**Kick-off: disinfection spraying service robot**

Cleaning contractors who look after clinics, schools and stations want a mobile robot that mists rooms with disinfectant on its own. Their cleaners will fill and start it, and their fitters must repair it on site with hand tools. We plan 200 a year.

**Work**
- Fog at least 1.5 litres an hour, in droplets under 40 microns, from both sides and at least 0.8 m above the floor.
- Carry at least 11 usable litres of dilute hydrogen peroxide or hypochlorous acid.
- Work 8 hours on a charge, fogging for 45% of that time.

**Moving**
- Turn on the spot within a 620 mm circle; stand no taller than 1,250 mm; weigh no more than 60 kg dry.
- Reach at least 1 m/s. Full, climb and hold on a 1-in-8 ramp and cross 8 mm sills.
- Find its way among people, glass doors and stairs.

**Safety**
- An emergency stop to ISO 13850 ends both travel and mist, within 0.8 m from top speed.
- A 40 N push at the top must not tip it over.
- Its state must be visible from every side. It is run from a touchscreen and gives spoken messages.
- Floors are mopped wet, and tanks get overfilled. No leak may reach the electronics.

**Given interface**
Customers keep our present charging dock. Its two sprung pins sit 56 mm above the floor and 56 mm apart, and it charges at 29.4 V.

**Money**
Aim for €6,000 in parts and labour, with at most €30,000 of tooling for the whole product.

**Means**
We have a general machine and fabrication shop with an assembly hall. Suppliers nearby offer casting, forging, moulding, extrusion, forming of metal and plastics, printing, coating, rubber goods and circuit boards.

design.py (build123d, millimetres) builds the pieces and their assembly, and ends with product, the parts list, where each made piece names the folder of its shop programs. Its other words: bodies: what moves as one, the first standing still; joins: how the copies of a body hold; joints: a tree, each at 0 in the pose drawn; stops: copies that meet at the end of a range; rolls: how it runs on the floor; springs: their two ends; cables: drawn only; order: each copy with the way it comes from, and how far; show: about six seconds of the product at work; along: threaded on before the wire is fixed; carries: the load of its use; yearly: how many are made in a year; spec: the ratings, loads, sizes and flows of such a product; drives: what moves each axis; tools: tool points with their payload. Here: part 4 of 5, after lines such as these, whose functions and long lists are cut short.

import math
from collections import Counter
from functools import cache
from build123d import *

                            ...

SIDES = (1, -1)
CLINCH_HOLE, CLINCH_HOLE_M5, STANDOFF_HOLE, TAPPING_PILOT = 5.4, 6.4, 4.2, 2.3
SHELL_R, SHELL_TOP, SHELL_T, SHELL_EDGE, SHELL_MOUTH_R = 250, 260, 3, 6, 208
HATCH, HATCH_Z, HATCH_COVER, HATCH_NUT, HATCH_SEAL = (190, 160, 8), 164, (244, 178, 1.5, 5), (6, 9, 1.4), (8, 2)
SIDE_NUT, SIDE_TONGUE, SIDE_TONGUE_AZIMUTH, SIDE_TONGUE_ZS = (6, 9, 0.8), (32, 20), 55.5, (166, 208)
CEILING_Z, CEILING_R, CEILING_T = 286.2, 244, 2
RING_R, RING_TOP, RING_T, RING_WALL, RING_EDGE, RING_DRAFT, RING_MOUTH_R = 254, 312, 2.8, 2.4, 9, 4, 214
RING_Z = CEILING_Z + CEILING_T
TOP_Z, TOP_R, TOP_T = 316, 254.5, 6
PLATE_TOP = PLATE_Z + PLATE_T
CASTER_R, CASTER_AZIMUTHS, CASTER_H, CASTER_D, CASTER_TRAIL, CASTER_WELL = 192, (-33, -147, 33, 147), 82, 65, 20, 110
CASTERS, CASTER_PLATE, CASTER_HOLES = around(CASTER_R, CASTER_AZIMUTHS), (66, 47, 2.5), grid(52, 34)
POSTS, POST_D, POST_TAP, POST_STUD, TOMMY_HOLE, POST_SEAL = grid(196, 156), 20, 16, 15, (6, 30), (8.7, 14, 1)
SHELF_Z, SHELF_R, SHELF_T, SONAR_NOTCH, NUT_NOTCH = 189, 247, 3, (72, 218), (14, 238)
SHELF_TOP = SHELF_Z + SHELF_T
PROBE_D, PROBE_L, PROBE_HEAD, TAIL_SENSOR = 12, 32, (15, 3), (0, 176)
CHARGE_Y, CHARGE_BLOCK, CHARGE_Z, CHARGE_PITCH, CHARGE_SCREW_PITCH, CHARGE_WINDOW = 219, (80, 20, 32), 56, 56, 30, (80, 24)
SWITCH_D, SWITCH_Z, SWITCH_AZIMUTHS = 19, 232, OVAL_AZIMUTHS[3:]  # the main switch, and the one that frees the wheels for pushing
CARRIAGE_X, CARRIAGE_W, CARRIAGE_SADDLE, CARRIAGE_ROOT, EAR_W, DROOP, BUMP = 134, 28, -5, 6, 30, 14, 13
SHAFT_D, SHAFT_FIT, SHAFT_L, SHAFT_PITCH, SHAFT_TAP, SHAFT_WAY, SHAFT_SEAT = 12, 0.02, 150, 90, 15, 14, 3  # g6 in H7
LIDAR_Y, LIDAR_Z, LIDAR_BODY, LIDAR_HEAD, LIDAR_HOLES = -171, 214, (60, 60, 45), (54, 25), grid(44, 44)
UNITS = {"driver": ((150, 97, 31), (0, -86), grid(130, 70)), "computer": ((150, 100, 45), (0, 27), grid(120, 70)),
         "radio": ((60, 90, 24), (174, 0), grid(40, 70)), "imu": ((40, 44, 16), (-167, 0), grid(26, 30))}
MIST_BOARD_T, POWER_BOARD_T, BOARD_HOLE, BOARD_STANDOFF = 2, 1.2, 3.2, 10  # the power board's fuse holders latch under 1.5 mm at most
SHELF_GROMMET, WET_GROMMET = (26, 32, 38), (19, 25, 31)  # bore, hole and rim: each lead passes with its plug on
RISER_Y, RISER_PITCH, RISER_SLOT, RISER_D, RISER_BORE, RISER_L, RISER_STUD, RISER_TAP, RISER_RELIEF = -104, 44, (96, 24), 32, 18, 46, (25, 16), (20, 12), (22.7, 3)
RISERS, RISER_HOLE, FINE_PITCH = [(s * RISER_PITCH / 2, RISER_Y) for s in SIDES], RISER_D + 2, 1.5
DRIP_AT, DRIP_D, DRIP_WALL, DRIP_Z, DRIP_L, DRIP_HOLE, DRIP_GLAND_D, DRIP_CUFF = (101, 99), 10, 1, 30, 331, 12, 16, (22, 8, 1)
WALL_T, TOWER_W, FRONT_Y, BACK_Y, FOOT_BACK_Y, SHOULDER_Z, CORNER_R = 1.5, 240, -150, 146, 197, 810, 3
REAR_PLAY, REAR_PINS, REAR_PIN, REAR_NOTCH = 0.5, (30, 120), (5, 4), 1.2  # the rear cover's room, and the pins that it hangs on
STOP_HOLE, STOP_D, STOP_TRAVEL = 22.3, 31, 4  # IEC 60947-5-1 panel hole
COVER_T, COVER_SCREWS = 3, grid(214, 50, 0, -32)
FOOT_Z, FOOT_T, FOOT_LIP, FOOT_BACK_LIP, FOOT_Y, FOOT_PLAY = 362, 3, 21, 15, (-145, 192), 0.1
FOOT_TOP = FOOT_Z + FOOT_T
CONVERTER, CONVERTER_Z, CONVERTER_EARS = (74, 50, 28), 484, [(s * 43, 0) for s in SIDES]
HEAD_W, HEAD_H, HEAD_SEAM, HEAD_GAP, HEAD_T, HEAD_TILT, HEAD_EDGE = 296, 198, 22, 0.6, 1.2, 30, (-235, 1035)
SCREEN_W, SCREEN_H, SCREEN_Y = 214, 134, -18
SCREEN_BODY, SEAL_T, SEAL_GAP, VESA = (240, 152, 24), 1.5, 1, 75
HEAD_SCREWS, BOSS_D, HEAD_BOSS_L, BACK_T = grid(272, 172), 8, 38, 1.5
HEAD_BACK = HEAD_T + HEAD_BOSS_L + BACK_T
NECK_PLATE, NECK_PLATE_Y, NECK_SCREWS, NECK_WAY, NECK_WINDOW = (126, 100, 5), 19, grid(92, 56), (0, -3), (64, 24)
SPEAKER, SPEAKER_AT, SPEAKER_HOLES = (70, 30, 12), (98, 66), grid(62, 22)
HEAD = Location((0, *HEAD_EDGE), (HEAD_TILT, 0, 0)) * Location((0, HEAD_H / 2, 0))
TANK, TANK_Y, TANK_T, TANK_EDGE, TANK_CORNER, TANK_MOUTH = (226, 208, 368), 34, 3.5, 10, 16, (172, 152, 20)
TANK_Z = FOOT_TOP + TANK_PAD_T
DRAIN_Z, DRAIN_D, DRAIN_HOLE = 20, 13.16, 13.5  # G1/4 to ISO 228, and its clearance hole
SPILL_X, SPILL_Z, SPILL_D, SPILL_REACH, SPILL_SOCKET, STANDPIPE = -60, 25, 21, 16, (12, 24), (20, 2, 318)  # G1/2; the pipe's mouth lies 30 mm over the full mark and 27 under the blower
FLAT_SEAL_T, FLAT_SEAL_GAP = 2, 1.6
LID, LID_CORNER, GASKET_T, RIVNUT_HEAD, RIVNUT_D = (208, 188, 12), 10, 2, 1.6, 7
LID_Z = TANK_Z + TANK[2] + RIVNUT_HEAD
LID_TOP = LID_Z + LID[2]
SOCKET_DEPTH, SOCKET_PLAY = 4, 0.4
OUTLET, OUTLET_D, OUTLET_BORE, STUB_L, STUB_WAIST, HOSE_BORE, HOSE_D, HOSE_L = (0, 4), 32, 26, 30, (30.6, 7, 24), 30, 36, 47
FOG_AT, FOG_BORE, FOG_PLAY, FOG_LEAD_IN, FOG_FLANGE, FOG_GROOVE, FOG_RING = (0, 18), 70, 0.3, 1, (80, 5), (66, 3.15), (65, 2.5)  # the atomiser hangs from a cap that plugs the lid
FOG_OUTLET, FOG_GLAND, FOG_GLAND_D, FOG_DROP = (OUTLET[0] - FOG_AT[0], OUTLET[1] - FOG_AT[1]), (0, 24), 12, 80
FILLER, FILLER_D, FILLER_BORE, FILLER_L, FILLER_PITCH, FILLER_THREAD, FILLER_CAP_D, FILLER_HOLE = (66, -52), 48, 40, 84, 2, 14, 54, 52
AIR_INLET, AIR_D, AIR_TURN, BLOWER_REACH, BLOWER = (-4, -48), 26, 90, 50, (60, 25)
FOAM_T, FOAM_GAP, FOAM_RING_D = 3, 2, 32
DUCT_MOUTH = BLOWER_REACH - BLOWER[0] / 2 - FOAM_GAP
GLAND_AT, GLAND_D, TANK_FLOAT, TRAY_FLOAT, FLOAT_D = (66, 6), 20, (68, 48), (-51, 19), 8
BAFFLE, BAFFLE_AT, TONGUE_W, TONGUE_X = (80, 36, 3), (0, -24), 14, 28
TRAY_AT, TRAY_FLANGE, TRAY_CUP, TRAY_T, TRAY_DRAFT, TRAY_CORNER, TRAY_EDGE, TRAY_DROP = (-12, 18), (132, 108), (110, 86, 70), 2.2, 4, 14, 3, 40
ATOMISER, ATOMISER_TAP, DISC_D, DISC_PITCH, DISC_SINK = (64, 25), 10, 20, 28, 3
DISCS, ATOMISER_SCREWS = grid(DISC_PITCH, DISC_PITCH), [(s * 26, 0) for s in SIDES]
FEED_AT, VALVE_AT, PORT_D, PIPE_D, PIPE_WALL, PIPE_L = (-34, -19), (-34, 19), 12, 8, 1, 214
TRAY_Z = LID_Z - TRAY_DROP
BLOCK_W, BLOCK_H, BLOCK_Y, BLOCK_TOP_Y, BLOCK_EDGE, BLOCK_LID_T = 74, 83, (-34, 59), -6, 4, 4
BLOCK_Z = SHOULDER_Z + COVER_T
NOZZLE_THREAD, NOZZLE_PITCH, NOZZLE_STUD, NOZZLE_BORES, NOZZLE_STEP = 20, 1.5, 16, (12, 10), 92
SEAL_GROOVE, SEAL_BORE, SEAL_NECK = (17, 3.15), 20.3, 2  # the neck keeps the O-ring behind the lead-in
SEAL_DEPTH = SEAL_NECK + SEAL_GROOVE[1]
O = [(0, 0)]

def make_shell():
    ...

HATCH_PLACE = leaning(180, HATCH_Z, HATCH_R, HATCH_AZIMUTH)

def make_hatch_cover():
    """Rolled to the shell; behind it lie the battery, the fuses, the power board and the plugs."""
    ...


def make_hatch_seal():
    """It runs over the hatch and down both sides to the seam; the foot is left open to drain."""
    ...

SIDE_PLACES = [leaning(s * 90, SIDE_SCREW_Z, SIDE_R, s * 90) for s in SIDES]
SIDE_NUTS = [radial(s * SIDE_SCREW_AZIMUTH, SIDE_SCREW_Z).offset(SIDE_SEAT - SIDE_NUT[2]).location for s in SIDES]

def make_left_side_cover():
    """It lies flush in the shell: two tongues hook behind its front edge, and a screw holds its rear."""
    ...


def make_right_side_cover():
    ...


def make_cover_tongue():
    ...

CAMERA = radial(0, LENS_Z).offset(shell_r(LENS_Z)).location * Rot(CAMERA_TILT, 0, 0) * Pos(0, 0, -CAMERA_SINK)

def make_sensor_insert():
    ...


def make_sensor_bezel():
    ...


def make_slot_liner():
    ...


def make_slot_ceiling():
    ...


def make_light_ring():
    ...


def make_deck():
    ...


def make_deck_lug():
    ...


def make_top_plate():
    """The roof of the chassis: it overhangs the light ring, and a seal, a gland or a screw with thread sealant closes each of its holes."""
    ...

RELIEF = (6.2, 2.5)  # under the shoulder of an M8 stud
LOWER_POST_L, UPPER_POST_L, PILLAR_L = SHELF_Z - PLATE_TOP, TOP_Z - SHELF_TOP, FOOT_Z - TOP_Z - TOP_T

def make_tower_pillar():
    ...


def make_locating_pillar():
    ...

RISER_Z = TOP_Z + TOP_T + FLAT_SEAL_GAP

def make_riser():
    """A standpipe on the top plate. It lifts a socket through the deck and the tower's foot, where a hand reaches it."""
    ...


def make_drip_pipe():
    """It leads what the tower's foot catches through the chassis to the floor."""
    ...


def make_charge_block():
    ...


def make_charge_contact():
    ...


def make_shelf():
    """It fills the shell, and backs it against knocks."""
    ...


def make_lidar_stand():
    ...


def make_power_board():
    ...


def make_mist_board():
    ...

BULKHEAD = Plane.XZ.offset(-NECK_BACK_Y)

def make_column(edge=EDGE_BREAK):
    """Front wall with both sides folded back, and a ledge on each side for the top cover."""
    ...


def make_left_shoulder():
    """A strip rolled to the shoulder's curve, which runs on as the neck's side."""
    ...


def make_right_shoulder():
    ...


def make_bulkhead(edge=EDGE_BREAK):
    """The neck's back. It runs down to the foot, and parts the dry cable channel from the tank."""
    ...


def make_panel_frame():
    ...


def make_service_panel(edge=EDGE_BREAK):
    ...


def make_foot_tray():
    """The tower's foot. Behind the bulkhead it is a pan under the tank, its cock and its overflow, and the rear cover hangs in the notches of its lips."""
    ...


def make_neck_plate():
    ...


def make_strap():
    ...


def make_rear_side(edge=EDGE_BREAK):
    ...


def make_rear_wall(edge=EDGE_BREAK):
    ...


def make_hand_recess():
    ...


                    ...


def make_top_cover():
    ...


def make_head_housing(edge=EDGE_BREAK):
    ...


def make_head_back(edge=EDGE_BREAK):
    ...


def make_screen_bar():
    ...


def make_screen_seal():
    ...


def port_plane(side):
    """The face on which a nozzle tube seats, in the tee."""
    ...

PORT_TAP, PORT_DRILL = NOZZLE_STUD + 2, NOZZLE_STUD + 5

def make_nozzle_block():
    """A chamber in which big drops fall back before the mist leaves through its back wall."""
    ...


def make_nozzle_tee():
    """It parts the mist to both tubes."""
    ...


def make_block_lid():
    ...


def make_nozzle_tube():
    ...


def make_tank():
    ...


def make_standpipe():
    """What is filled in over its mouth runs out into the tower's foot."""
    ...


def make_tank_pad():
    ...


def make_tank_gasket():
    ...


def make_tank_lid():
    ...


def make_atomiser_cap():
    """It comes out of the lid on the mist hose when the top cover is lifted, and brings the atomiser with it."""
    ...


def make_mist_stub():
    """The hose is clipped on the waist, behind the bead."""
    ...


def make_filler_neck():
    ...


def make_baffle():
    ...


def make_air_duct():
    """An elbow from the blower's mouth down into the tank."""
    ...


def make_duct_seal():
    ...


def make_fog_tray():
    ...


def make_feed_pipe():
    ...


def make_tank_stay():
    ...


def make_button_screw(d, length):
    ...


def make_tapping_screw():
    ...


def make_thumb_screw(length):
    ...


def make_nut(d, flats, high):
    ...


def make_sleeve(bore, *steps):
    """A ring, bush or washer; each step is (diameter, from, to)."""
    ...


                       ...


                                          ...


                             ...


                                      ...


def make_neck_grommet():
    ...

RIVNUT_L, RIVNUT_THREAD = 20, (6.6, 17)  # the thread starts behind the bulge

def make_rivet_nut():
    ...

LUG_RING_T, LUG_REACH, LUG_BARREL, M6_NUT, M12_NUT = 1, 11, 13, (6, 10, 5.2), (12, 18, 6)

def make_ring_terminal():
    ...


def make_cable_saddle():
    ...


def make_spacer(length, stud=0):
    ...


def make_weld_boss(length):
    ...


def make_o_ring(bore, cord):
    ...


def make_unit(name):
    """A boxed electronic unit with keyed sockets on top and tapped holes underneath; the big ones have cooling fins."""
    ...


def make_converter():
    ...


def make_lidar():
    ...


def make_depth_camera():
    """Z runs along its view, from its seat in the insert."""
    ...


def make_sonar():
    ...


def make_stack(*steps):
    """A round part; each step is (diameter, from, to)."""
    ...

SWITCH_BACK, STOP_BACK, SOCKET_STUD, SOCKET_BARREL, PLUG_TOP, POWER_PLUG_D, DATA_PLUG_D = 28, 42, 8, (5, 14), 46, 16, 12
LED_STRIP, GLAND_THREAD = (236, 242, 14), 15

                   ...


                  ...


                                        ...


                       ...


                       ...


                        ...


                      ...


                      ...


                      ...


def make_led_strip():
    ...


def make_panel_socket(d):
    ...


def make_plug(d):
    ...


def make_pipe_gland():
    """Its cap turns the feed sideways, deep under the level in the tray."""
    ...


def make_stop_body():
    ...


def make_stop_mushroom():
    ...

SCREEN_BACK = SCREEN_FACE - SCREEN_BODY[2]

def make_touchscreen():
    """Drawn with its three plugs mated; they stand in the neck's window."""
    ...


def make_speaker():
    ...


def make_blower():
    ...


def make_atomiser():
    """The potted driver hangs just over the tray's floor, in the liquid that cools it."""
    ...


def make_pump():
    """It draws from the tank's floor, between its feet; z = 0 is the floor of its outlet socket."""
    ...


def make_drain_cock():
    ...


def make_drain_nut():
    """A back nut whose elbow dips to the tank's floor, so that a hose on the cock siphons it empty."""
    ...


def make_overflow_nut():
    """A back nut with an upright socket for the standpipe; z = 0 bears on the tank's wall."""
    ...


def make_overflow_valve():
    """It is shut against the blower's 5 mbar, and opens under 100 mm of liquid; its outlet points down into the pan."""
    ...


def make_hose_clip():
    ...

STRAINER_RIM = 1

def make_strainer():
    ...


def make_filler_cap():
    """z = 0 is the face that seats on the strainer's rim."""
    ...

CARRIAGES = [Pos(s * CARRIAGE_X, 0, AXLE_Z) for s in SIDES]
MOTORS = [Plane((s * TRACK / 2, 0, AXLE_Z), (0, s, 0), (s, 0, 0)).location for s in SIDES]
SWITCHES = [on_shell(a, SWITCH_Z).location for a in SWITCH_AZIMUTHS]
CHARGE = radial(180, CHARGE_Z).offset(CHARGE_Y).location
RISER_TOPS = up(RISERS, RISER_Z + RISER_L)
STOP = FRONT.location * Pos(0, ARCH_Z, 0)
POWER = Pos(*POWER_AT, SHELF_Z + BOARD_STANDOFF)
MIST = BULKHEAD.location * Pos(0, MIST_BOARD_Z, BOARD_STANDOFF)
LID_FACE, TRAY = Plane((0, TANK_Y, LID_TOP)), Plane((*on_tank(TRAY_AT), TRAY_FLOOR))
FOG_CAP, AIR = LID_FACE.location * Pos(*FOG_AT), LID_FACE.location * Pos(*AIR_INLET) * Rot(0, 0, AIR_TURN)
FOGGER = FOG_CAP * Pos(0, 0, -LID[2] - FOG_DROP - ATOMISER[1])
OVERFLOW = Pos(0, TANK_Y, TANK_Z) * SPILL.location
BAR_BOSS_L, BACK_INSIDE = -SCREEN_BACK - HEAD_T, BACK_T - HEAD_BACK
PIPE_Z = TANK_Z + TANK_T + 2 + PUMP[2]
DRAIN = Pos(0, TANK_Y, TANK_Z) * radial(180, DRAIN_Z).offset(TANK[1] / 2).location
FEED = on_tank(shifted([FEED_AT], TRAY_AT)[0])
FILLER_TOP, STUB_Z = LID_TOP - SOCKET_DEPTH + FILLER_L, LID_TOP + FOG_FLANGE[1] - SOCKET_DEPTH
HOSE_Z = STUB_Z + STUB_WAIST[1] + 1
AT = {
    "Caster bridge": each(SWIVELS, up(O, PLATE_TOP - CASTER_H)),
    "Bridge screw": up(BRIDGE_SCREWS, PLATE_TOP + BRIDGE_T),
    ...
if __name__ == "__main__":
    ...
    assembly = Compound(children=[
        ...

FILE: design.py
        *[at * make_button_screw(5, 12) for at in AT["Skid screw"]],  # Skid screw
        Pos(0, CHARGE_Y, PLATE_TOP) * make_charge_block(),  # Charge block-1
        *[at * make_button_screw(5, 25) for at in AT["Charge block screw"]],  # Charge block screw
        *[at * make_charge_contact() for at in AT["Charge contact"]],  # Charge contact
        *[at * make_nut(*M6_NUT) for at in AT["Contact nut"]],  # Contact nut
        *[at * make_ring_terminal() for at in AT["Ring terminal"]],  # Ring terminal
        *[at * make_nut(*M6_NUT) for at in AT["Terminal nut"]],  # Terminal nut
        CHARGE * Pos(0, 0, CHARGE_BLOCK[1] / 2) * make_probe(),  # Dock sensor-1
        CHARGE * Pos(0, 0, -CHARGE_BLOCK[1] / 2 - M12_NUT[2]) * make_nut(*M12_NUT),  # Dock nut-1
        Pos(0, 0, SHELF_Z) * make_shelf(),  # Shelf-1
        *[at * make_grommet(SHELF_T, *SHELF_GROMMET) for at in AT["Shelf grommet"]],  # Shelf grommet
        *[at * make_clinch_nut() for at in AT["Shelf nut"]],  # Shelf nut
        *[at * make_sleeve(3, (STANDOFF_HOLE, 0, BOARD_STANDOFF)) for at in AT["Power standoff"]],  # Power standoff
        POWER * make_power_board(),  # Power board-1
        *[at * make_button_screw(3, 6) for at in AT["Power board screw"]],  # Power board screw
        Pos(*UNITS["driver"][1], SHELF_TOP) * make_unit("driver"),  # Wheel driver-1
        Pos(*UNITS["computer"][1], SHELF_TOP) * make_unit("computer"),  # Navigation computer-1
        Pos(*UNITS["radio"][1], SHELF_TOP) * make_unit("radio"),  # Radio-1
        Pos(*UNITS["imu"][1], SHELF_TOP) * make_unit("imu"),  # Inertial sensor-1
        *[at * make_button_screw(4, 8) for at in AT["Unit screw"]],  # Unit screw
        Pos(0, LIDAR_Y, SHELF_TOP) * make_lidar_stand(),  # Lidar stand-1
        *[at * make_button_screw(4, 8) for at in AT["Stand screw"]],  # Stand screw
        Pos(0, LIDAR_Y, LIDAR_Z) * make_lidar(),  # Lidar-1
        *[at * make_button_screw(3, 6) for at in AT["Lidar screw"]],  # Lidar screw
        *[at * make_spacer(SHELL_TOP - SHELL_T - SHELF_TOP) for at in AT["Shell spacer"]],  # Shell spacer
        *[at * make_button_screw(4, 10) for at in AT["Spacer screw"]],  # Spacer screw
        Location() * make_shell(),  # Shell-1
        Location() * make_sensor_insert(),  # Sensor insert-1
        CAMERA * make_depth_camera(),  # Depth camera-1
        *[at * make_tapping_screw() for at in AT["Camera screw"]],  # Camera screw
        *[at * make_sensor_bezel() for at in AT["Sensor bezel"]],  # Sensor bezel
        *[at * make_sonar() for at in AT["Ultrasonic sensor"]],  # Ultrasonic sensor
        *[at * make_tapping_screw() for at in AT["Sonar screw"]],  # Sonar screw
        SWITCHES[0] * make_switch(),  # Main switch-1
        SWITCHES[1] * make_switch(),  # Push switch-1
        *[at * make_nut(SWITCH_D, 22, 3) for at in AT["Switch nut"]],  # Switch nut
        *[at * make_cover_nut(*HATCH_NUT) for at in AT["Hatch nut"]],  # Hatch nut
        HATCH_PLACE * make_hatch_cover(),  # Hatch cover-1
        HATCH_PLACE * make_hatch_seal(),  # Hatch seal-1
        *[at * make_button_screw(4, 8) for at in AT["Hatch screw"]],  # Hatch screw
        SIDE_PLACES[0] * make_left_side_cover(),  # Left side cover-1
        SIDE_PLACES[1] * make_right_side_cover(),  # Right side cover-1
        *[at * make_cover_tongue() for at in AT["Cover tongue"]],  # Cover tongue
        *[at * make_cover_nut(*SIDE_NUT) for at in AT["Side cover nut"]],  # Side cover nut
        *[at * make_button_screw(4, 12) for at in AT["Side cover screw"]],  # Side cover screw
        Pos(0, 0, SHELL_TOP) * make_slot_liner(),  # Slot liner-1
        *[at * make_button_screw(4, 12) for at in AT["Shell screw"]],  # Shell screw
        Pos(0, 0, CEILING_Z) * make_slot_ceiling(),  # Slot ceiling-1
        Pos(0, 0, RING_Z) * make_light_ring(),  # Light ring-1
        Pos(0, 0, TOP_Z) * make_led_strip(),  # LED strip-1
        Pos(0, 0, TOP_Z) * make_ring_seal(),  # Ring seal-1
        *[at * make_spacer(TOP_Z - RING_Z - RING_T, 6) for at in AT["Ring spacer"]],  # Ring spacer
        *[at * make_button_screw(4, 12) for at in AT["Ring screw"]],  # Ring screw
        Pos(0, 0, TOP_Z) * make_top_plate(),  # Top plate-1
        *[at * make_deck_lug() for at in AT["Deck lug"]],  # Deck lug
        *[at * make_button_screw(3, 12) for at in AT["Lug screw"]],  # Lug screw
        Location() * make_deck(),  # Deck-1
        *[at * make_button_screw(3, 8) for at in AT["Deck screw"]],  # Deck screw
        *[at * make_tower_pillar() for at in AT["Tower pillar"]],  # Tower pillar
        *[at * make_locating_pillar() for at in AT["Locating pillar"]],  # Locating pillar
        *[at * make_button_screw(6, 16) for at in AT["Pillar screw"]],  # Pillar screw
        Pos(0, 0, FOOT_Z) * make_foot_tray(),  # Foot tray-1
        *[at * make_button_screw(6, 12) for at in AT["Tower screw"]],  # Tower screw
        *[at * make_riser() for at in AT["Riser"]],  # Riser
        *[at * make_flat_seal(RISER_STUD[0], RISER_D) for at in AT["Riser seal"]],  # Riser seal
        *[at * make_nut(RISER_STUD[0], 30, 6) for at in AT["Riser nut"]],  # Riser nut
        RISER_TOPS[0] * make_panel_socket(POWER_PLUG_D),  # Power socket-1
        RISER_TOPS[0] * make_plug(POWER_PLUG_D),  # Power plug-1
        RISER_TOPS[1] * make_panel_socket(DATA_PLUG_D),  # Data socket-1
        RISER_TOPS[1] * make_plug(DATA_PLUG_D),  # Data plug-1
        Pos(*DRIP_AT, DRIP_Z) * make_drip_pipe(),  # Drip pipe-1
        Pos(*DRIP_AT, RISER_Z) * make_drip_gland(),  # Drip gland-1
        Pos(*DRIP_AT, TOP_Z + TOP_T) * make_flat_seal(DRIP_GLAND_D, 21),  # Drip seal-1
        Pos(*DRIP_AT, FOOT_Z + DRIP_CUFF[2]) * make_sleeve(DRIP_D - 0.3, (DRIP_CUFF[0], -DRIP_CUFF[1], 0)),  # Drip cuff-1
        Location() * make_column(),  # Column-1
        Location() * make_left_shoulder(),  # Left shoulder-1
        Location() * make_right_shoulder(),  # Right shoulder-1
        Location() * make_bulkhead(),  # Bulkhead-1
        Location() * make_panel_frame(),  # Panel frame-1
        HEAD * Pos(0, NECK_PLATE_Y, -HEAD_BACK - NECK_PLATE[2]) * make_neck_plate(),  # Neck plate-1
        *[at * make_strap() for at in AT["Strap"]],  # Strap
        *[at * make_clinch_nut() for at in AT["Panel nut"]],  # Panel nut
        *[at * make_clinch_nut() for at in AT["Ledge nut"]],  # Ledge nut
        *[at * make_clinch_nut() for at in AT["Stay nut"]],  # Stay nut
        *[at * make_grommet(WALL_T, *WET_GROMMET) for at in AT["Bulkhead grommet"]],  # Bulkhead grommet
        *[at * make_sleeve(3, (STANDOFF_HOLE, 0, BOARD_STANDOFF)) for at in AT["Mist standoff"]],  # Mist standoff
        *[at * make_cable_saddle() for at in AT["Cable saddle"]],  # Cable saddle
        MIST * make_mist_board(),  # Mist board-1
        *[at * make_button_screw(3, 6) for at in AT["Mist board screw"]],  # Mist board screw
        BULKHEAD.location * Pos(0, CONVERTER_Z, WALL_T) * make_converter(),  # Mist converter-1
        *[at * make_clinch_nut() for at in AT["Converter nut"]],  # Converter nut
        *[at * make_button_screw(4, 8) for at in AT["Converter screw"]],  # Converter screw
        Location() * make_service_panel(),  # Service panel-1
        *[at * make_button_screw(4, 6) for at in AT["Panel screw"]],  # Panel screw
        STOP * make_stop_body(),  # Stop button body-1
        STOP * make_stop_mushroom(),  # Stop button-1
        STOP * Pos(0, 0, -WALL_T - 5) * make_nut(22, 27, 5),  # Stop button nut-1
        *[at * make_rear_side() for at in AT["Rear side"]],  # Rear side
        Location() * make_rear_wall(),  # Rear wall-1
        *[at * make_hand_recess() for at in AT["Hand recess"]],  # Hand recess
        *[at * make_clinch_nut() for at in AT["Side nut"]],  # Side nut
        *[at * make_stack((REAR_PIN[0], -REAR_PIN[1], 0)) for at in AT["Cover pin"]],  # Cover pin
        *[at * make_thumb_screw(8) for at in AT["Thumb screw"]],  # Thumb screw
        Pos(0, TANK_Y, FOOT_TOP) * make_tank_pad(),  # Tank pad-1
        Pos(0, TANK_Y, TANK_Z) * make_tank(),  # Tank-1
        DRAIN * Pos(0, 0, FLAT_SEAL_GAP) * make_drain_cock(),  # Drain cock-1
        DRAIN * make_flat_seal(DRAIN_D, 19),  # Drain seal-1
        DRAIN * Pos(0, 0, -TANK_T - 5) * make_drain_nut(),  # Drain nut-1
        OVERFLOW * Pos(0, 0, FLAT_SEAL_GAP) * make_overflow_valve(),  # Overflow valve-1
        OVERFLOW * make_flat_seal(SPILL_D, 27),  # Overflow seal-1
        OVERFLOW * Pos(0, 0, -TANK_T) * make_overflow_nut(),  # Overflow nut-1
        OVERFLOW * Pos(0, SPILL_SOCKET[0], -TANK_T - SPILL_REACH) * Rot(-90, 0, 0) * make_standpipe(),  # Standpipe-1
        *[at * make_rivet_nut() for at in AT["Rivet nut"]],  # Rivet nut
        Pos(0, TANK_Y, LID_Z - GASKET_T) * make_tank_gasket(),  # Tank gasket-1
        Pos(0, TANK_Y, LID_Z) * make_tank_lid(),  # Tank lid-1
        *[at * make_button_screw(5, 25) for at in AT["Lid screw"]],  # Lid screw
        *[at * make_tank_stay() for at in AT["Tank stay"]],  # Tank stay
        *[at * make_button_screw(5, 30) for at in AT["Stay lid screw"]],  # Stay lid screw
        *[at * make_button_screw(4, 8) for at in AT["Stay screw"]],  # Stay screw
        *[at * make_mist_stub() for at in AT["Mist stub"]],  # Mist stub
        Pos(*on_tank(FILLER), LID_TOP - SOCKET_DEPTH) * make_filler_neck(),  # Filler neck-1
        Pos(*on_tank(FILLER), SHOULDER_Z) * make_grommet(COVER_T, FILLER_D, FILLER_HOLE, FILLER_HOLE + 4),  # Filler grommet-1
        Pos(*on_tank(FILLER), FILLER_TOP) * make_strainer(),  # Strainer-1
        Pos(*on_tank(FILLER), FILLER_TOP + STRAINER_RIM) * make_filler_cap(),  # Filler cap-1
        Pos(*on_tank(BAFFLE_AT), LID_Z) * make_baffle(),  # Baffle-1
        AIR * Pos(0, BLOWER_REACH, 0) * make_blower(),  # Blower-1
        AIR * make_air_duct(),  # Air duct-1
        *[at * make_tapping_screw() for at in AT["Blower screw"]],  # Blower screw
        AIR * Pos(0, 0, -FOAM_GAP) * make_sleeve(AIR_D, (FOAM_RING_D, 0, FOAM_T)),  # Duct ring-1
        AIR * Plane.XZ.offset(-DUCT_MOUTH - FOAM_T).location * make_duct_seal(),  # Duct seal-1
        Pos(*on_tank(GLAND_AT), LID_TOP + FLAT_SEAL_GAP) * make_cable_gland(),  # Cable gland-1
        Pos(*on_tank(GLAND_AT), LID_TOP) * make_flat_seal(GLAND_D, 26),  # Gland seal-1
        Pos(*on_tank(TANK_FLOAT), LID_Z - FLAT_SEAL_GAP) * make_level_switch(355, 24),  # Tank level switch-1
        Pos(*on_tank(TRAY_FLOAT), LID_Z - FLAT_SEAL_GAP) * make_level_switch(68, 15),  # Tray level switch-1
        *[at * make_flat_seal(FLOAT_D, 13) for at in AT["Level seal"]],  # Level seal
        *[at * make_nut(FLOAT_D, 12, 4) for at in AT["Level nut"]],  # Level nut
        *[at * make_spacer(TRAY_DROP, 8) for at in AT["Tray spacer"]],  # Tray spacer
        Pos(*on_tank(TRAY_AT), TRAY_Z) * make_fog_tray(),  # Fog tray-1
        *[at * make_button_screw(4, 10) for at in AT["Tray screw"]],  # Tray screw
        FOG_CAP * make_atomiser_cap(),  # Atomiser cap-1
        FOG_CAP * Pos(0, 0, -LID[2] / 2) * make_o_ring(*FOG_RING),  # Cap seal-1
        FOG_CAP * Pos(*FOG_GLAND, FOG_FLANGE[1] + FLAT_SEAL_GAP) * make_cap_gland(),  # Cap gland-1
        FOG_CAP * Pos(*FOG_GLAND, FOG_FLANGE[1]) * make_flat_seal(FOG_GLAND_D, 17),  # Cap gland seal-1
        *[at * make_spacer(FOG_DROP, 8) for at in AT["Atomiser spacer"]],  # Atomiser spacer
        FOGGER * make_atomiser(),  # Atomiser-1
        *[at * make_stack((DISC_D, 0, 1.2)) for at in AT["Atomiser disc"]],  # Atomiser disc
        *[at * make_button_screw(4, 25) for at in AT["Atomiser screw"]],  # Atomiser screw
        TRAY.location * Pos(*VALVE_AT) * make_tray_valve(),  # Tray valve-1
        TRAY.location * Pos(*FEED_AT) * make_pipe_gland(),  # Pipe gland-1
        *[at * make_nut(PORT_D, 15, 4) for at in AT["Tray nut"]],  # Tray nut
        Pos(*FEED, PIPE_Z) * make_feed_pipe(),  # Feed pipe-1
        Pos(*FEED, PIPE_Z) * make_pump(),  # Pump-1
        Pos(*on_tank(OUTLET), HOSE_Z) * make_mist_hose(),  # Mist hose-1
        *[at * make_hose_clip() for at in AT["Hose clip"]],  # Hose clip
        Pos(0, 0, SHOULDER_Z) * make_top_cover(),  # Top cover-1
        *[at * make_button_screw(4, 8) for at in AT["Cover screw"]],  # Cover screw
        Pos(0, 0, BLOCK_Z) * make_nozzle_block(),  # Nozzle block-1
        Pos(0, 0, BLOCK_Z) * make_nozzle_tee(),  # Nozzle tee-1
        Pos(0, (BLOCK_TOP_Y + BLOCK_Y[1]) / 2, BLOCK_Z + BLOCK_H) * make_block_lid(),  # Block lid-1
        *[at * make_button_screw(4, 12) for at in AT["Block screw"]],  # Block screw
        *[at * make_nozzle_tube() for at in AT["Nozzle tube"]],  # Nozzle tube
        *[at * make_o_ring(SEAL_GROOVE[0], 2) for at in AT["Nozzle seal"]],  # Nozzle seal
        HEAD * Pos(0, 0, -HEAD_BACK) * make_head_back(),  # Head back-1
        HEAD * Pos(*NECK_WAY, -HEAD_BACK) * make_neck_grommet(),  # Neck grommet-1
        *[at * make_button_screw(5, 8) for at in AT["Neck screw"]],  # Neck screw
        HEAD * Pos(*SPEAKER_AT, BACK_INSIDE) * make_speaker(),  # Speaker-1
        *[at * make_button_screw(3, 8) for at in AT["Speaker screw"]],  # Speaker screw
        HEAD * make_head_housing(),  # Head housing-1
        *[at * make_weld_boss(HEAD_BOSS_L) for at in AT["Head boss"]],  # Head boss
        *[at * make_weld_boss(BAR_BOSS_L) for at in AT["Bar boss"]],  # Bar boss
        HEAD * Pos(0, SCREEN_Y, -HEAD_T - SEAL_T) * make_screen_seal(),  # Screen seal-1
        HEAD * Pos(0, SCREEN_Y, 0) * make_touchscreen(),  # Touchscreen-1
        *[at * make_screen_bar() for at in AT["Screen bar"]],  # Screen bar
        *[at * make_button_screw(4, 8) for at in AT["Bar screw"]],  # Bar screw
        *[at * make_button_screw(4, 8) for at in AT["Head screw"]],  # Head screw
    ])


# ---------------------------------------------------------------- the product
MOTOR = "hub motor 6.5 inch, brushless, 24 V 200 W, 7 Nm, Hall sensors, 1024-pulse encoder and spring-applied brake 5 Nm 24 V 8 W with hand release"
CASTER = "plate caster 65 mm, ball swivel, polyurethane wheel"
STOP_BUTTON = "emergency stop button 22 mm, 2 NC contacts, twist release"
ATOMISER_UNIT = "submersible ultrasonic atomiser 24 V 90 W, 4 discs of 20 mm, 1.7 MHz, 1.8 l/h, IP68"
WHITE, WHITE_ABS, DARK = "#eef0f2 paint", "#eef0f2 plastic", "#35373b plastic"
STEEL, SHEET, ALU, ALU_SHEET = "mild steel S235", "steel DC01", "aluminium 6061-T6", "aluminium 5052-H32"
X, Y, Z = Vector(1, 0, 0), Vector(0, 1, 0), Vector(0, 0, 1)


def made(material, finish, **more): return dict(material=material, finish=finish, **more)
def bought(name, finish, material, grams, **more): return dict(bought=name, finish=finish, material=material, grams=grams, **more)
def stock(size, finish): return dict(bought=size, finish=finish, **({"material": "stainless steel 304"} if "stainless" in finish else {}))
def male(d, pitch, start, end, at=O): return [{"male": True, "d": d, "pitch": pitch, "from": [x, y, start], "to": [x, y, end]} for x, y in at]
def female(d, pitch, start, end, at=O): return [{**thread, "male": False} for thread in male(d, pitch, start, end, at)]
def thin_nut(d, pitch, high, material="PP"): return bought(f"panel nut M{d}x{pitch}", "white plastic" if material == "PP" else "nickel", material, 3, threads=female(d, pitch, 0, high))
def unit(name, what, finish, grams): return bought(what, finish, "aluminium", grams, threads=female(4, 0.7, 0, 7, UNITS[name][2]))
def copies(*names): return [f"{name}-{k + 1}" for name in names for k in range(len(AT.get(name, O)))]
def fitted(name, to, how): return [[copy, f"{to}-{k * len(AT.get(to, O)) // len(AT.get(name, O)) + 1}", how] for k, copy in enumerate(copies(name))]


BLACK, STAINLESS = "blackened stainless steel", "stainless steel"
pieces = {
    "Bottom plate": made(STEEL, "black paint"),
    "Caster bridge": made(STEEL, "zinc steel"),
    "Hem stay": made(STEEL, "zinc steel"),
    "Cliff bracket": made(SHEET, "zinc steel"),
    "Wheel carriage": made(ALU, "aluminium"),
    "Shaft yoke": made(ALU, "aluminium"),
    "Axle cap": made(STEEL, "zinc steel"),
    "Spring guide": made("acetal (POM)", "white plastic"),
    "Wheel spring": made("spring steel", "blackened steel"),
    "Battery bay": made(SHEET, "zinc steel"),
    "Battery hoop": made(SHEET, "zinc steel"),
    "Battery keeper": made(SHEET, "zinc steel"),
    "Battery pad": made("foam", "black foam"),
    "Lower post": made(ALU, "aluminium", threads=female(8, 1.25, 0, POST_TAP) + female(8, 1.25, LOWER_POST_L, LOWER_POST_L - POST_TAP)),
    "Upper post": made(ALU, "aluminium", threads=female(8, 1.25, 0, POST_TAP) + male(8, 1.25, UPPER_POST_L + RELIEF[1], UPPER_POST_L + POST_STUD)),
    "Charge block": made("acetal (POM)", "black plastic"),
    "Charge contact": made("brass C360", "nickel"),
    "Shelf": made(ALU_SHEET, "aluminium"),
    "Lidar stand": made(ALU_SHEET, "aluminium"),
    "Power board": made("FR4", "green"),
    "Skirt": made("ABS", "#83868d plastic"),
    "Skid": made("acetal (POM)", "black plastic"),
    "Shell": made("ABS", WHITE_ABS),
    "Hatch cover": made(ALU_SHEET, WHITE),
    **{name: made("ABS", WHITE_ABS) for name in ("Left side cover", "Right side cover", "Cover tongue")},
    "Sensor insert": made("resin", "#9a9da3 plastic"),
    "Sensor bezel": made("resin", "#55575b plastic"),
    "Slot liner": made("ABS", "#0c0c0e plastic"),
    "Slot ceiling": made("ABS", "#0c0c0e plastic"),
    "Light ring": made("acrylic", "#a9a6ff plastic"),
    "Top plate": made(ALU_SHEET, "#c9cbcf paint", threads=female(DRIP_GLAND_D, FINE_PITCH, 0, TOP_T, [DRIP_AT])),
    "Riser": made(ALU, "aluminium", threads=male(RISER_STUD[0], FINE_PITCH, -RISER_RELIEF[1], -RISER_STUD[1]) + female(RISER_TAP[0], FINE_PITCH, RISER_L, RISER_L - RISER_TAP[1])),
    "Drip pipe": made("stainless steel 316", STAINLESS),
    "Deck lug": made(ALU_SHEET, "aluminium"),
    "Deck": made(ALU_SHEET, WHITE),
    "Tower pillar": made(ALU, "aluminium"),
    "Locating pillar": made(ALU, "aluminium"),
    **{name: made(SHEET, WHITE) for name in ("Foot tray", "Column", "Right shoulder", "Left shoulder", "Bulkhead", "Panel frame", "Strap", "Service panel", "Rear side", "Rear wall", "Head housing", "Head back")},
    "Neck plate": made(STEEL, WHITE),
    "Screen bar": made(SHEET, "zinc steel"),
    "Screen seal": made("foam", "black foam"),
    "Hand recess": made("resin", WHITE_ABS),
    "Top cover": made(ALU_SHEET, "#2a2b2e paint"),
    "Mist board": made("FR4", "green"),
    "Tank": made("HDPE", "#e4e6dc plastic"),
    "Tank pad": made("rubber EPDM", "black rubber"),
    "Tank gasket": made("rubber EPDM", "black rubber"),
    "Tank stay": made("stainless steel 304", STAINLESS),
    "Tank lid": made("PP", "#d9dcd6 plastic", threads=female(GLAND_D, 1.5, 0, LID[2], [GLAND_AT])),
    "Atomiser cap": made("PP", "#d9dcd6 plastic", threads=female(FOG_GLAND_D, FINE_PITCH, FOG_FLANGE[1], -LID[2], [FOG_GLAND])),
    **{name: made("PP", "#d9dcd6 plastic") for name in ("Mist stub", "Filler neck", "Baffle", "Fog tray", "Standpipe")},
    "Air duct": made("resin", DARK),
    "Duct seal": made("foam", "black foam"),
    "Feed pipe": made("stainless steel 316", STAINLESS),
    "Nozzle block": made("PP", "#d5d8dd plastic"),
    "Nozzle tee": made("PP", "#d5d8dd plastic", threads=[{"male": False, "d": NOZZLE_THREAD, "pitch": NOZZLE_PITCH, "from": port_plane(s).offset(-SEAL_DEPTH).origin, "to": port_plane(s).offset(-PORT_TAP).origin} for s in SIDES]),
    "Block lid": made("PP", DARK),
    "Nozzle tube": made("PVC", WHITE_ABS, threads=male(NOZZLE_THREAD, NOZZLE_PITCH, -SEAL_DEPTH, -NOZZLE_STUD)),
}
for name, piece in pieces.items():
    piece["folder"] = name.lower().replace(" ", "_")

for size, finish, names in (
    ("ISO7380 M3x6", STAINLESS, ("Power board screw", "Mist board screw", "Lidar screw")),
    ("ISO7380 M3x8", STAINLESS, ("Deck screw", "Speaker screw")),
    ("ISO7380 M3x12", "zinc steel", ("Lug screw",)),
    ("ISO7380 M4x6", BLACK, ("Panel screw", "Cliff screw")),
    ("ISO7380 M4x8", STAINLESS, ("Unit screw", "Stand screw", "Hatch screw", "Bar screw", "Head screw", "Stay screw", "Converter screw")),
    ("ISO7380 M4x8", BLACK, ("Cover screw",)),
    ("ISO7380 M4x10", STAINLESS, ("Spacer screw", "Tray screw", "Keeper screw")),
    ("ISO7380 M4x12", STAINLESS, ("Block screw", "Side cover screw")),
    ("ISO7380 M4x12", BLACK, ("Shell screw", "Ring screw")),
    ("ISO7380 M4x25", STAINLESS, ("Atomiser screw",)),
    ("ISO7380 M5x8", "zinc steel", ("Bridge screw", "Caster screw", "Bay screw", "Hoop screw", "Skirt screw", "Neck screw")),
    ("ISO7380 M5x10", "zinc steel", ("Hem screw",)),
    ("ISO7380 M5x12", "zinc steel", ("Yoke screw", "Skid screw")),
    ("ISO7380 M5x25", STAINLESS, ("Charge block screw", "Lid screw")),
    ("ISO7380 M5x30", STAINLESS, ("Stay lid screw",)),
    ("ISO7380 M6x12", STAINLESS, ("Upper shaft screw", "Tower screw")),
    ("ISO7380 M6x16", "zinc steel", ("Lower shaft screw", "Pillar screw")),
    ("ISO7380 M8x20", "zinc steel", ("Lower post screw", "Upper post screw")),
    ("ISO4762 M6x25", "zinc steel", ("Axle screw",)),
    ("TAPPING 2.9x9.5", STAINLESS, ("Camera screw", "Sonar screw", "Blower screw")),
    ("CLINCH M4", STAINLESS, ("Shelf nut", "Bay nut", "Panel nut", "Ledge nut", "Stay nut", "Converter nut", "Side nut")),
    ("CLINCH M5", "zinc steel", ("Caster nut",)),
    ("STANDOFF M3x10", STAINLESS, ("Power standoff", "Mist standoff")),
    ("ISO4032 M6", "brass", ("Contact nut", "Terminal nut")),
    ("ISO4035 M12x1", "zinc steel", ("Cliff nut", "Dock nut")),
    ("ORING 17x2", "black rubber", ("Nozzle seal",)),
    ("ORING 65x2.5", "black rubber", ("Cap seal",)),
):
    pieces.update({name: stock(size, finish) for name in names})
for name in ("Tray screw", "Atomiser screw"):
    pieces[name]["material"] = "stainless steel 316"

pieces.update({
    "Motor axle": bought(MOTOR, "steel", "steel", 130),
    "Motor stator": bought(MOTOR, "#8a8d92 paint", "steel", 620),
    "Motor winding": bought(MOTOR, "copper", "copper", 430),
    "Motor Hall board": bought(MOTOR, "green plastic", "FR4", 8),
    "Cover bearing inner ring": bought(MOTOR, "steel", "steel", 12),
    "Cover bearing outer ring": bought(MOTOR, "steel", "steel", 27),
    "Drum bearing inner ring": bought(MOTOR, "steel", "steel", 9),
    "Drum bearing outer ring": bought(MOTOR, "steel", "steel", 21),
    "Motor rotor": bought(MOTOR, "nickel", "steel", 340),
    "Motor drum": bought(MOTOR, "aluminium", "aluminium", 420),
    "Motor cover": bought(MOTOR, "aluminium", "aluminium", 130),
    "Motor bolt": bought(MOTOR, "zinc steel", "steel", 2),
    "Tyre": bought(MOTOR, "black rubber", "rubber", 410),
    "Brake body": bought(MOTOR, "zinc steel", "steel", 470),
    "Brake disc": bought(MOTOR, "aluminium", "aluminium", 40),
    "Caster plate": bought(CASTER, "zinc steel", "steel", 85),
    "Caster fork": bought(CASTER, "zinc steel", "steel", 85),
    "Caster wheel": bought(CASTER, "#3a3b3e plastic", "polyurethane", 72),
    "Linear bush": bought("linear ball bush LM12LUU, 12x21x57, sealed", "steel", "steel", 80),
    "Guide shaft": bought("linear shaft 12 g6 x 150, hardened, ground and chromed, tapped M6 at both ends", "chrome", "steel", 127,
                          threads=female(6, 1, 0, SHAFT_TAP) + female(6, 1, SHAFT_L, SHAFT_L - SHAFT_TAP)),
    "Droop buffer": bought("rubber buffer ring 20x11.7x5", "black rubber", "rubber", 1),
    "Bump buffer": bought("rubber buffer ring 20x11.7x5", "black rubber", "rubber", 1),
    "Battery": bought("lithium-ion battery 7S 25.9 V 45 Ah, 40 A, with protection board, thermistor and RS485 gauge", "#2456a6 plastic", "ABS", 6800),

    "Wheel driver": unit("driver", "dual hub motor servo driver 20 to 36 V, 2 x 15 A, 30 A peak, CAN, separate 12 V logic supply, quick-stop input, brake output; it coasts when disabled", "black paint", 450),
    "Navigation computer": unit("computer", "fanless navigation computer 12 V 25 W with CAN, RS485, USB, Ethernet and digital and analogue inputs and outputs", "#3b3e44 paint", 950),
    "Radio": unit("radio", "WiFi, 4G and lift-call radio 5 V 4 W", "#4a4d52 paint", 180),
    "Inertial sensor": unit("imu", "inertial sensor 6 axes, USB 5 V 0.3 W", "#b5651d paint", 45),
    "Lidar": bought("planar lidar 270 degrees, 12 V 4 W, Ethernet", "black plastic", "PC", 220, threads=female(3, 0.5, 0, 6, LIDAR_HOLES)),
    "Depth camera": bought("depth camera 87 x 58 degrees, 0.2 to 3 m, USB 5 V 2 W", "black plastic", "PC", 60),
    "Ultrasonic sensor": bought("ultrasonic distance sensor 40 kHz, 5 V 0.1 W, RS485", "#4c4e52 plastic", "ABS", 25),
    "Cliff sensor": bought("infrared distance sensor M12, 12 V 0.2 W, 20 to 150 mm", "nickel", "brass", 20, threads=male(PROBE_D, 1, 0, -PROBE_L)),
    "Dock sensor": bought("infrared dock beacon receiver with range finder M12, 12 V 0.2 W", "nickel", "brass", 20, threads=male(PROBE_D, 1, 0, -PROBE_L)),
    "Mist converter": bought("buck-boost converter 18 to 36 V in, 24 V 6 A out, potted", "aluminium", "aluminium", 200),
    "Main switch": bought("latching main switch 19 mm, 36 V 10 A", STAINLESS, STAINLESS, 30, threads=male(SWITCH_D, 1, 0, -12)),
    "Push switch": bought("latching switch 19 mm, 1 NO + 1 NC, 36 V 3 A", STAINLESS, STAINLESS, 30, threads=male(SWITCH_D, 1, 0, -12)),
    "Switch nut": thin_nut(SWITCH_D, 1, 3, "brass"),
    "Hatch nut": bought("splitting rivet nut M4 for plastics", "aluminium", "aluminium", 1, threads=female(4, 0.7, HATCH_NUT[2], -10)),
    "Side cover nut": bought("rivet nut M4", "zinc steel", "steel", 2, threads=female(4, 0.7, -5, -10)),
    "Ring terminal": bought("angled crimp ring terminal M6, 2.5 mm2", "tin", "copper", 2),
    "Ring seal": bought("self-adhesive foam strip 8x6, closed-cell EPDM, 1.57 m", "black foam", "foam", 10),
    "Hatch seal": bought("self-adhesive foam strip 8x2, closed-cell EPDM, 0.48 m", "black foam", "foam", 1),
    "Post seal": bought("bonded sealing washer M8", "zinc steel", "steel", 1),
    "Cable saddle": bought("self-adhesive cable saddle 20 x 20", "white plastic", "PA6", 2),
    "LED strip": bought("LED strip 12 V 8 W, blue, side-bending, 1.5 m", "#8f8cff plastic", "silicone", 130),
    "Shell spacer": bought("hexagon spacer M4x65, tapped at both ends", "brass", "brass", 21, threads=female(4, 0.7, 0, 10) + female(4, 0.7, 65, 55)),
    "Ring spacer": bought("hexagon spacer M4x25, with stud", "brass", "brass", 8, threads=female(4, 0.7, 0, 10) + male(4, 0.7, 25, 31)),
    "Tray spacer": bought("hexagon spacer M4x40, with stud, PVDF", "white plastic", "PVDF", 3, threads=female(4, 0.7, 0, 10) + male(4, 0.7, 40, 48)),
    "Atomiser spacer": bought("hexagon spacer M4x80, with stud, PVDF", "white plastic", "PVDF", 6, threads=female(4, 0.7, 0, 10) + male(4, 0.7, FOG_DROP, FOG_DROP + 8)),
    "Shelf grommet": bought("rubber grommet for 32 mm hole, 3 mm sheet, bore 26", "black rubber", "rubber", 4),
    "Bulkhead grommet": bought("rubber grommet for 25 mm hole, 1.5 mm sheet, bore 19", "black rubber", "rubber", 3),
    "Neck grommet": bought("oblong rubber grommet for 64 x 24 mm slot, 1.5 mm sheet", "black rubber", "rubber", 5),
    "Filler grommet": bought("rubber grommet for 52 mm hole, 3 mm sheet, bore 48", "black rubber", "rubber EPDM", 4),
    "Power socket": bought("keyed panel socket M16, 8 poles, 5 A, sealed, M20 panel thread", "nickel", "brass", 25, threads=male(RISER_TAP[0], FINE_PITCH, 0, -SOCKET_STUD) + male(POWER_PLUG_D, 0.75, *SOCKET_BARREL)),
    "Power plug": bought("keyed cable plug M16, 8 poles, 5 A", "nickel", "zinc", 35, threads=female(POWER_PLUG_D, 0.75, *SOCKET_BARREL)),
    "Data socket": bought("Ethernet panel socket M12, D-coded, sealed, M20 panel thread", "nickel", "brass", 20, threads=male(RISER_TAP[0], FINE_PITCH, 0, -SOCKET_STUD) + male(DATA_PLUG_D, 1, *SOCKET_BARREL)),
    "Data plug": bought("Ethernet cable plug M12, D-coded", "black plastic", "PA6", 20, threads=female(DATA_PLUG_D, 1, *SOCKET_BARREL)),
    "Riser nut": thin_nut(RISER_STUD[0], FINE_PITCH, 6, "brass"),
    "Riser seal": bought("flat seal 25x32x2", "black rubber", "rubber EPDM", 1),
    "Drip gland": bought("cable gland M16 for 10 mm", "#8d9096 plastic", "PA6", 7, threads=male(DRIP_GLAND_D, FINE_PITCH, 0, -8)),
    "Drip seal": bought("flat seal 16x21x2", "black rubber", "rubber EPDM", 1),
    "Drip cuff": bought("soft rubber ring 22x9.7x8", "black rubber", "rubber EPDM", 3),
    "Stop button body": bought(STOP_BUTTON, "#8c1116 plastic", "PA6", 35, threads=male(22, 1, 0, -14)),
    "Stop button": bought(STOP_BUTTON, "#b3141c plastic", "PC", 10),
    "Stop button nut": thin_nut(22, 1, 5),
    "Thumb screw": bought("knurled thumb screw DIN 464 M4x8", "chrome", STAINLESS, 8, threads=male(4, 0.7, 0, -8)),
    "Battery screw": bought("knurled thumb screw DIN 464 M4x10", "chrome", STAINLESS, 8, threads=male(4, 0.7, 0, -10)),
    "Cover pin": bought("weld pin 5x4", "steel", "steel C10C", 0.6),
    "Rivet nut": bought("closed-end rivet nut M5", STAINLESS, "stainless steel 316", 4, threads=female(5, 0.8, -RIVNUT_THREAD[0], -RIVNUT_THREAD[1])),
    "Drain cock": bought("drain cock G1/4 with hose tail", "#2d62b3 plastic", "PP", 18, threads=male(DRAIN_D, 1.337, 0, -12)),
    "Drain seal": bought("flat seal 13x19x2", "black rubber", "rubber EPDM", 1),
    "Drain nut": bought("back nut G1/4 with pick-up elbow", "white plastic", "PP", 4, threads=female(DRAIN_D, 1.337, 0, 5)),
    "Overflow valve": bought("check valve G1/2 with elbow outlet, opens at 10 mbar", "white plastic", "PP", 16, threads=male(SPILL_D, 1.814, 0, -12)),
    "Overflow seal": bought("flat seal 21x27x2", "black rubber", "rubber EPDM", 1),
    "Overflow nut": bought("back nut G1/2 with elbow and socket for 20 mm pipe", "white plastic", "PP", 10, threads=female(SPILL_D, 1.814, 0, -8)),
    "Strainer": bought("filler strainer 40 mm", "white plastic", "PP", 6),
    "Filler cap": bought("filler cap M48x2 with finger bar", DARK, "PP", 18, threads=female(FILLER_D, FILLER_PITCH, 0, -12)),
    "Blower": bought("radial blower 6025, 24 V 8 W, 500 Pa", "black plastic", "PBT", 60),
    "Duct ring": bought("foam ring 26x32x3, closed-cell EPDM", "black foam", "foam", 1),
    "Cable gland": bought("cable gland M20 with two-hole insert", "#8d9096 plastic", "PA6", 12, threads=male(GLAND_D, 1.5, 0, -GLAND_THREAD)),
    "Gland seal": bought("flat seal 20x26x2", "black rubber", "rubber EPDM", 1),
    "Cap gland": bought("cable gland M12 for 3.5 mm", "#8d9096 plastic", "PA6", 4, threads=male(FOG_GLAND_D, FINE_PITCH, 0, -8)),
    "Cap gland seal": bought("flat seal 12x17x2", "black rubber", "rubber EPDM", 1),
    "Tank level switch": bought("reed float switch, 355 mm stem", "white plastic", "PP", 25, threads=male(FLOAT_D, 1.25, 0, LID[2] + 10)),
    "Tray level switch": bought("reed float switch, 68 mm stem", "white plastic", "PP", 8, threads=male(FLOAT_D, 1.25, 0, LID[2] + 10)),
    "Level seal": bought("flat seal 8x13x2", "black rubber", "rubber EPDM", 1),
    "Level nut": thin_nut(FLOAT_D, 1.25, 4),
    "Atomiser": bought(ATOMISER_UNIT, STAINLESS, "stainless steel 316", 330, threads=female(4, 0.7, ATOMISER[1], ATOMISER[1] - ATOMISER_TAP, ATOMISER_SCREWS)),
    "Atomiser disc": bought(ATOMISER_UNIT, "#d8c58f plastic", "ceramic", 3),
    "Tray valve": bought("solenoid valve 24 V 3 W, normally open, IP68, FKM seat", "black plastic", "PP", 55, threads=male(PORT_D, 1.5, 0, 8)),
    "Pipe gland": bought("bulkhead compression fitting for 8 mm pipe, with diffuser cap", "white plastic", "PP", 6, threads=male(PORT_D, 1.5, 0, 8)),
    "Tray nut": thin_nut(PORT_D, 1.5, 4),
    "Pump": bought("submersible pump 24 V 4 W, 2 l/min, IP68, bottom intake, compression outlet for 8 mm pipe", "black plastic", "PP", 80),
    "Mist hose": bought("silicone hose 30x36", "#dfe3e6 rubber", "silicone", 19),
    "Hose clip": bought("worm hose clip 25 to 40 mm", STAINLESS, STAINLESS, 14),
    "Head boss": bought("tapped weld stud M4, 8x38", "steel", "steel C10C", 14, threads=female(4, 0.7, 0, 10)),
    "Bar boss": bought("tapped weld stud M4, 8x25", "steel", "steel C10C", 9, threads=female(4, 0.7, 0, 10)),
    "Touchscreen": bought("10.1 inch Android touch panel computer 12 V 10 W with amplifier", "#14161b plastic", "aluminium", 900, threads=female(4, 0.7, SCREEN_BACK, SCREEN_BACK + 8, grid(VESA, VESA))),
    "Speaker": bought("boxed speaker 4 ohm 3 W", "black plastic", "ABS", 30, threads=female(3, 0.5, 0, 7, SPEAKER_HOLES)),
})

# The robot's left is +x.
NAMES = ("left", "right")
MOTOR_FIXED = ("Motor axle", "Motor stator", "Motor winding", "Motor Hall board", "Cover bearing inner ring", "Drum bearing inner ring", "Brake body")
MOTOR_TURNING = ("Motor drum", "Motor rotor", "Motor cover", "Tyre", "Cover bearing outer ring", "Drum bearing outer ring", "Brake disc")
CASTER_NAMES = [f"{'front' if y < 0 else 'rear'} {NAMES[x < 0]} caster" for x, y in CASTERS]


def share(k, *names, of=2):
    """The copies of these pieces that belong to side or caster k."""
    return [f"{name}-{k * n + i + 1}" for name in names for n in [len(AT.get(name, SIDES)) // of] for i in range(n)]


bodies, joints = {"frame": ["Bottom plate-1"]}, []
for k, (side, s) in enumerate(zip(NAMES, SIDES)):
    bodies[f"{side} carriage"] = share(k, "Wheel carriage", "Linear bush", "Axle cap", "Axle screw", *MOTOR_FIXED)
    bodies[f"{side} wheel"] = share(k, *MOTOR_TURNING, "Motor bolt")
    joints += [{"name": f"{side} suspension", "type": "slide", "on": "frame", "moves": f"{side} carriage", "at": CARRIAGES[k].position, "axis": Z, "range": [-DROOP, BUMP]},
               {"name": f"{side} wheel", "type": "hinge", "on": f"{side} carriage", "moves": f"{side} wheel", "at": MOTORS[k].position, "axis": X}]
for k, (name, (x, y)) in enumerate(zip(CASTER_NAMES, CASTERS)):
    bodies[f"{name} fork"], bodies[f"{name} wheel"] = share(k, "Caster fork", of=4), share(k, "Caster wheel", of=4)
    joints += [{"name": f"{name} swivel", "type": "hinge", "on": "frame", "moves": f"{name} fork", "at": [x, y, CASTER_H - 9], "axis": Z},
               {"name": f"{name} wheel", "type": "hinge", "on": f"{name} fork", "moves": f"{name} wheel", "at": [x, y + CASTER_TRAIL, CASTER_D / 2], "axis": X}]
bodies["stop button"] = ["Stop button-1"]
joints.append({"name": "stop button", "type": "slide", "on": "frame", "moves": "stop button", "at": STOP.position, "axis": Y, "range": [0, STOP_TRAVEL], "holds_by": ["Stop button-1", "Stop button body-1"]})

# The machine screws and the upper posts' studs carry a nylon locking patch, which their sizes don't name
joins = [
    *fitted("Linear bush", "Wheel carriage", "glue"), *fitted("Droop buffer", "Guide shaft", "press"), *fitted("Bump buffer", "Guide shaft", "press"),
    *fitted("Battery pad", "Battery hoop", "glue"), *fitted("Ring seal", "Top plate", "glue"), *fitted("Hatch seal", "Hatch cover", "glue"),
    *([copy, f"{side.title()} side cover-1", "glue"] for k, side in enumerate(NAMES) for copy in share(k, "Cover tongue")),
    *fitted("Sensor insert", "Shell", "glue"), *fitted("Sensor bezel", "Shell", "glue"), *fitted("LED strip", "Top plate", "glue"),
    # TIG seams, ground flush where they show
    *(join for name in ("Right shoulder", "Left shoulder", "Bulkhead", "Foot tray", "Neck plate") for join in fitted(name, "Column", "weld")),
    *(join for name in ("Right shoulder", "Left shoulder", "Foot tray", "Neck plate") for join in fitted(name, "Bulkhead", "weld")),
    *fitted("Rear side", "Rear wall", "weld"),
    # spot welds and stud welds
    *fitted("Panel frame", "Column", "weld"), *fitted("Strap", "Column", "weld"), *fitted("Head boss", "Head housing", "weld"), *fitted("Bar boss", "Head housing", "weld"),
    *fitted("Cover pin", "Rear side", "weld"),
    # clinched: the sheet flows into an undercut under a knurled collar
    *fitted("Caster nut", "Caster bridge", "press"), *fitted("Shelf nut", "Shelf", "press"), *fitted("Power standoff", "Shelf", "press"),
    *fitted("Panel nut", "Panel frame", "press"), *fitted("Ledge nut", "Column", "press"), *fitted("Side nut", "Rear side", "press"),
    *fitted("Stay nut", "Bulkhead", "press"), *fitted("Mist standoff", "Bulkhead", "press"), *fitted("Converter nut", "Bulkhead", "press"), *fitted("Bay nut", "Battery bay", "press"),
    *fitted("Hand recess", "Rear side", "glue"), *fitted("Screen seal", "Head housing", "glue"), *fitted("Cable saddle", "Bulkhead", "glue"), *fitted("Duct seal", "Air duct", "glue"),
    # upset behind the wall, and drawn without their bulges
    *fitted("Rivet nut", "Tank", "crimp"), *fitted("Hatch nut", "Shell", "crimp"), ["Side cover nut-1", "Hem stay-5", "crimp"], ["Side cover nut-2", "Hem stay-4", "crimp"],
    ["Tank pad-1", "Foot tray-1", "glue"], ["Tank-1", "Tank pad-1", "rests"],
    # hot-gas welds in PP
    *([copy, "Tank lid-1", "weld"] for copy in ("Filler neck-1", "Baffle-1")), ["Mist stub-1", "Atomiser cap-1", "weld"], ["Standpipe-1", "Overflow nut-1", "weld"],
    *([copy, "Nozzle block-1", "weld"] for copy in ("Mist stub-2", "Nozzle tee-1", "Block lid-1")),
    ["Feed pipe-1", "Pipe gland-1", "crimp"], ["Feed pipe-1", "Pump-1", "crimp"], ["Drip pipe-1", "Drip gland-1", "crimp"],  # compression fittings, whose nuts can be undone
    ["Drip cuff-1", "Drip pipe-1", "press"],
    *fitted("Hose clip", "Mist hose", "clamp"), *fitted("Mist stub", "Mist hose", "press"),  # the hose is stretched over the beads and held by its clips
]


def put(what, way=None, travel=60):
    """One step: all copies of a piece, a list of copies, or a group."""
    step = {"put": what if isinstance(what, list) else [what] if what[0] == "@" else copies(what)}
    return step if way is None else {**step, "from": way, "travel": travel}


def group(name, *steps): return {"group": name, "steps": list(steps)}
def normal(at): return Plane(at).z_dir
def one_by_one(name, way=1, travel=60): return [put([copy], normal(at) * way, travel) for copy, at in zip(copies(name), AT[name])]


OUT = normal(HEAD)
# In service: the battery slides out through the rear hatch once its keeper is lifted, and the fuses and the power board lie above it. The screws of computer and
# wheel driver, and the plugs in the wheels' leads, are reached through the battery's room. With the robot on blocks, a drive wheel drops out below once its cap's two
# screws are undone; the casters come out below too. The side covers open on brake levers, radio and sensors.
# The filler cap and four screws free the top cover, which lifts out with nozzles, hose and atomiser: the discs then lie open, and so does the tray.
# The mist board and the tower's two plugs lie behind the service panel, the tank behind the rear cover, the screen under the head's four screws.
# The lidar and the light ring need the tower lifted off its six screws, and the deck removed; carriages, shafts and springs need shell and shelf off as well.
order = [
    put("Bottom plate"), *(group(name, put(share(k, "Caster bridge", of=4)), put(share(k, "Caster nut", of=4), Z)) for k, name in enumerate(CASTER_NAMES)),
    *(put(f"@{name}", Z) for name in CASTER_NAMES), put("Bridge screw", Z),
    *(put(share(k, "Caster plate", "Caster fork", "Caster wheel", of=4), -Z, 100) for k in range(4)),
    *({"put": [screw], "path": [[0, 0, -9], [math.copysign(8, at.position.X - CASTERS[k // 4][0]), 0, 0], [0, 0, -70]]}  # each fork is swung aside for the driver
      for k, (screw, at) in enumerate(zip(copies("Caster screw"), AT["Caster screw"]))),
    *(group(f"{side} hem stay", put([stay]), put([nut], normal(at))) for side, stay, nut, at in zip(NAMES, ("Hem stay-5", "Hem stay-4"), copies("Side cover nut"), SIDE_NUTS)),
    *(put(f"@{side} hem stay", Z) for side in NAMES), put(copies("Hem stay")[:3], Z), put("Hem screw", Z, 120),
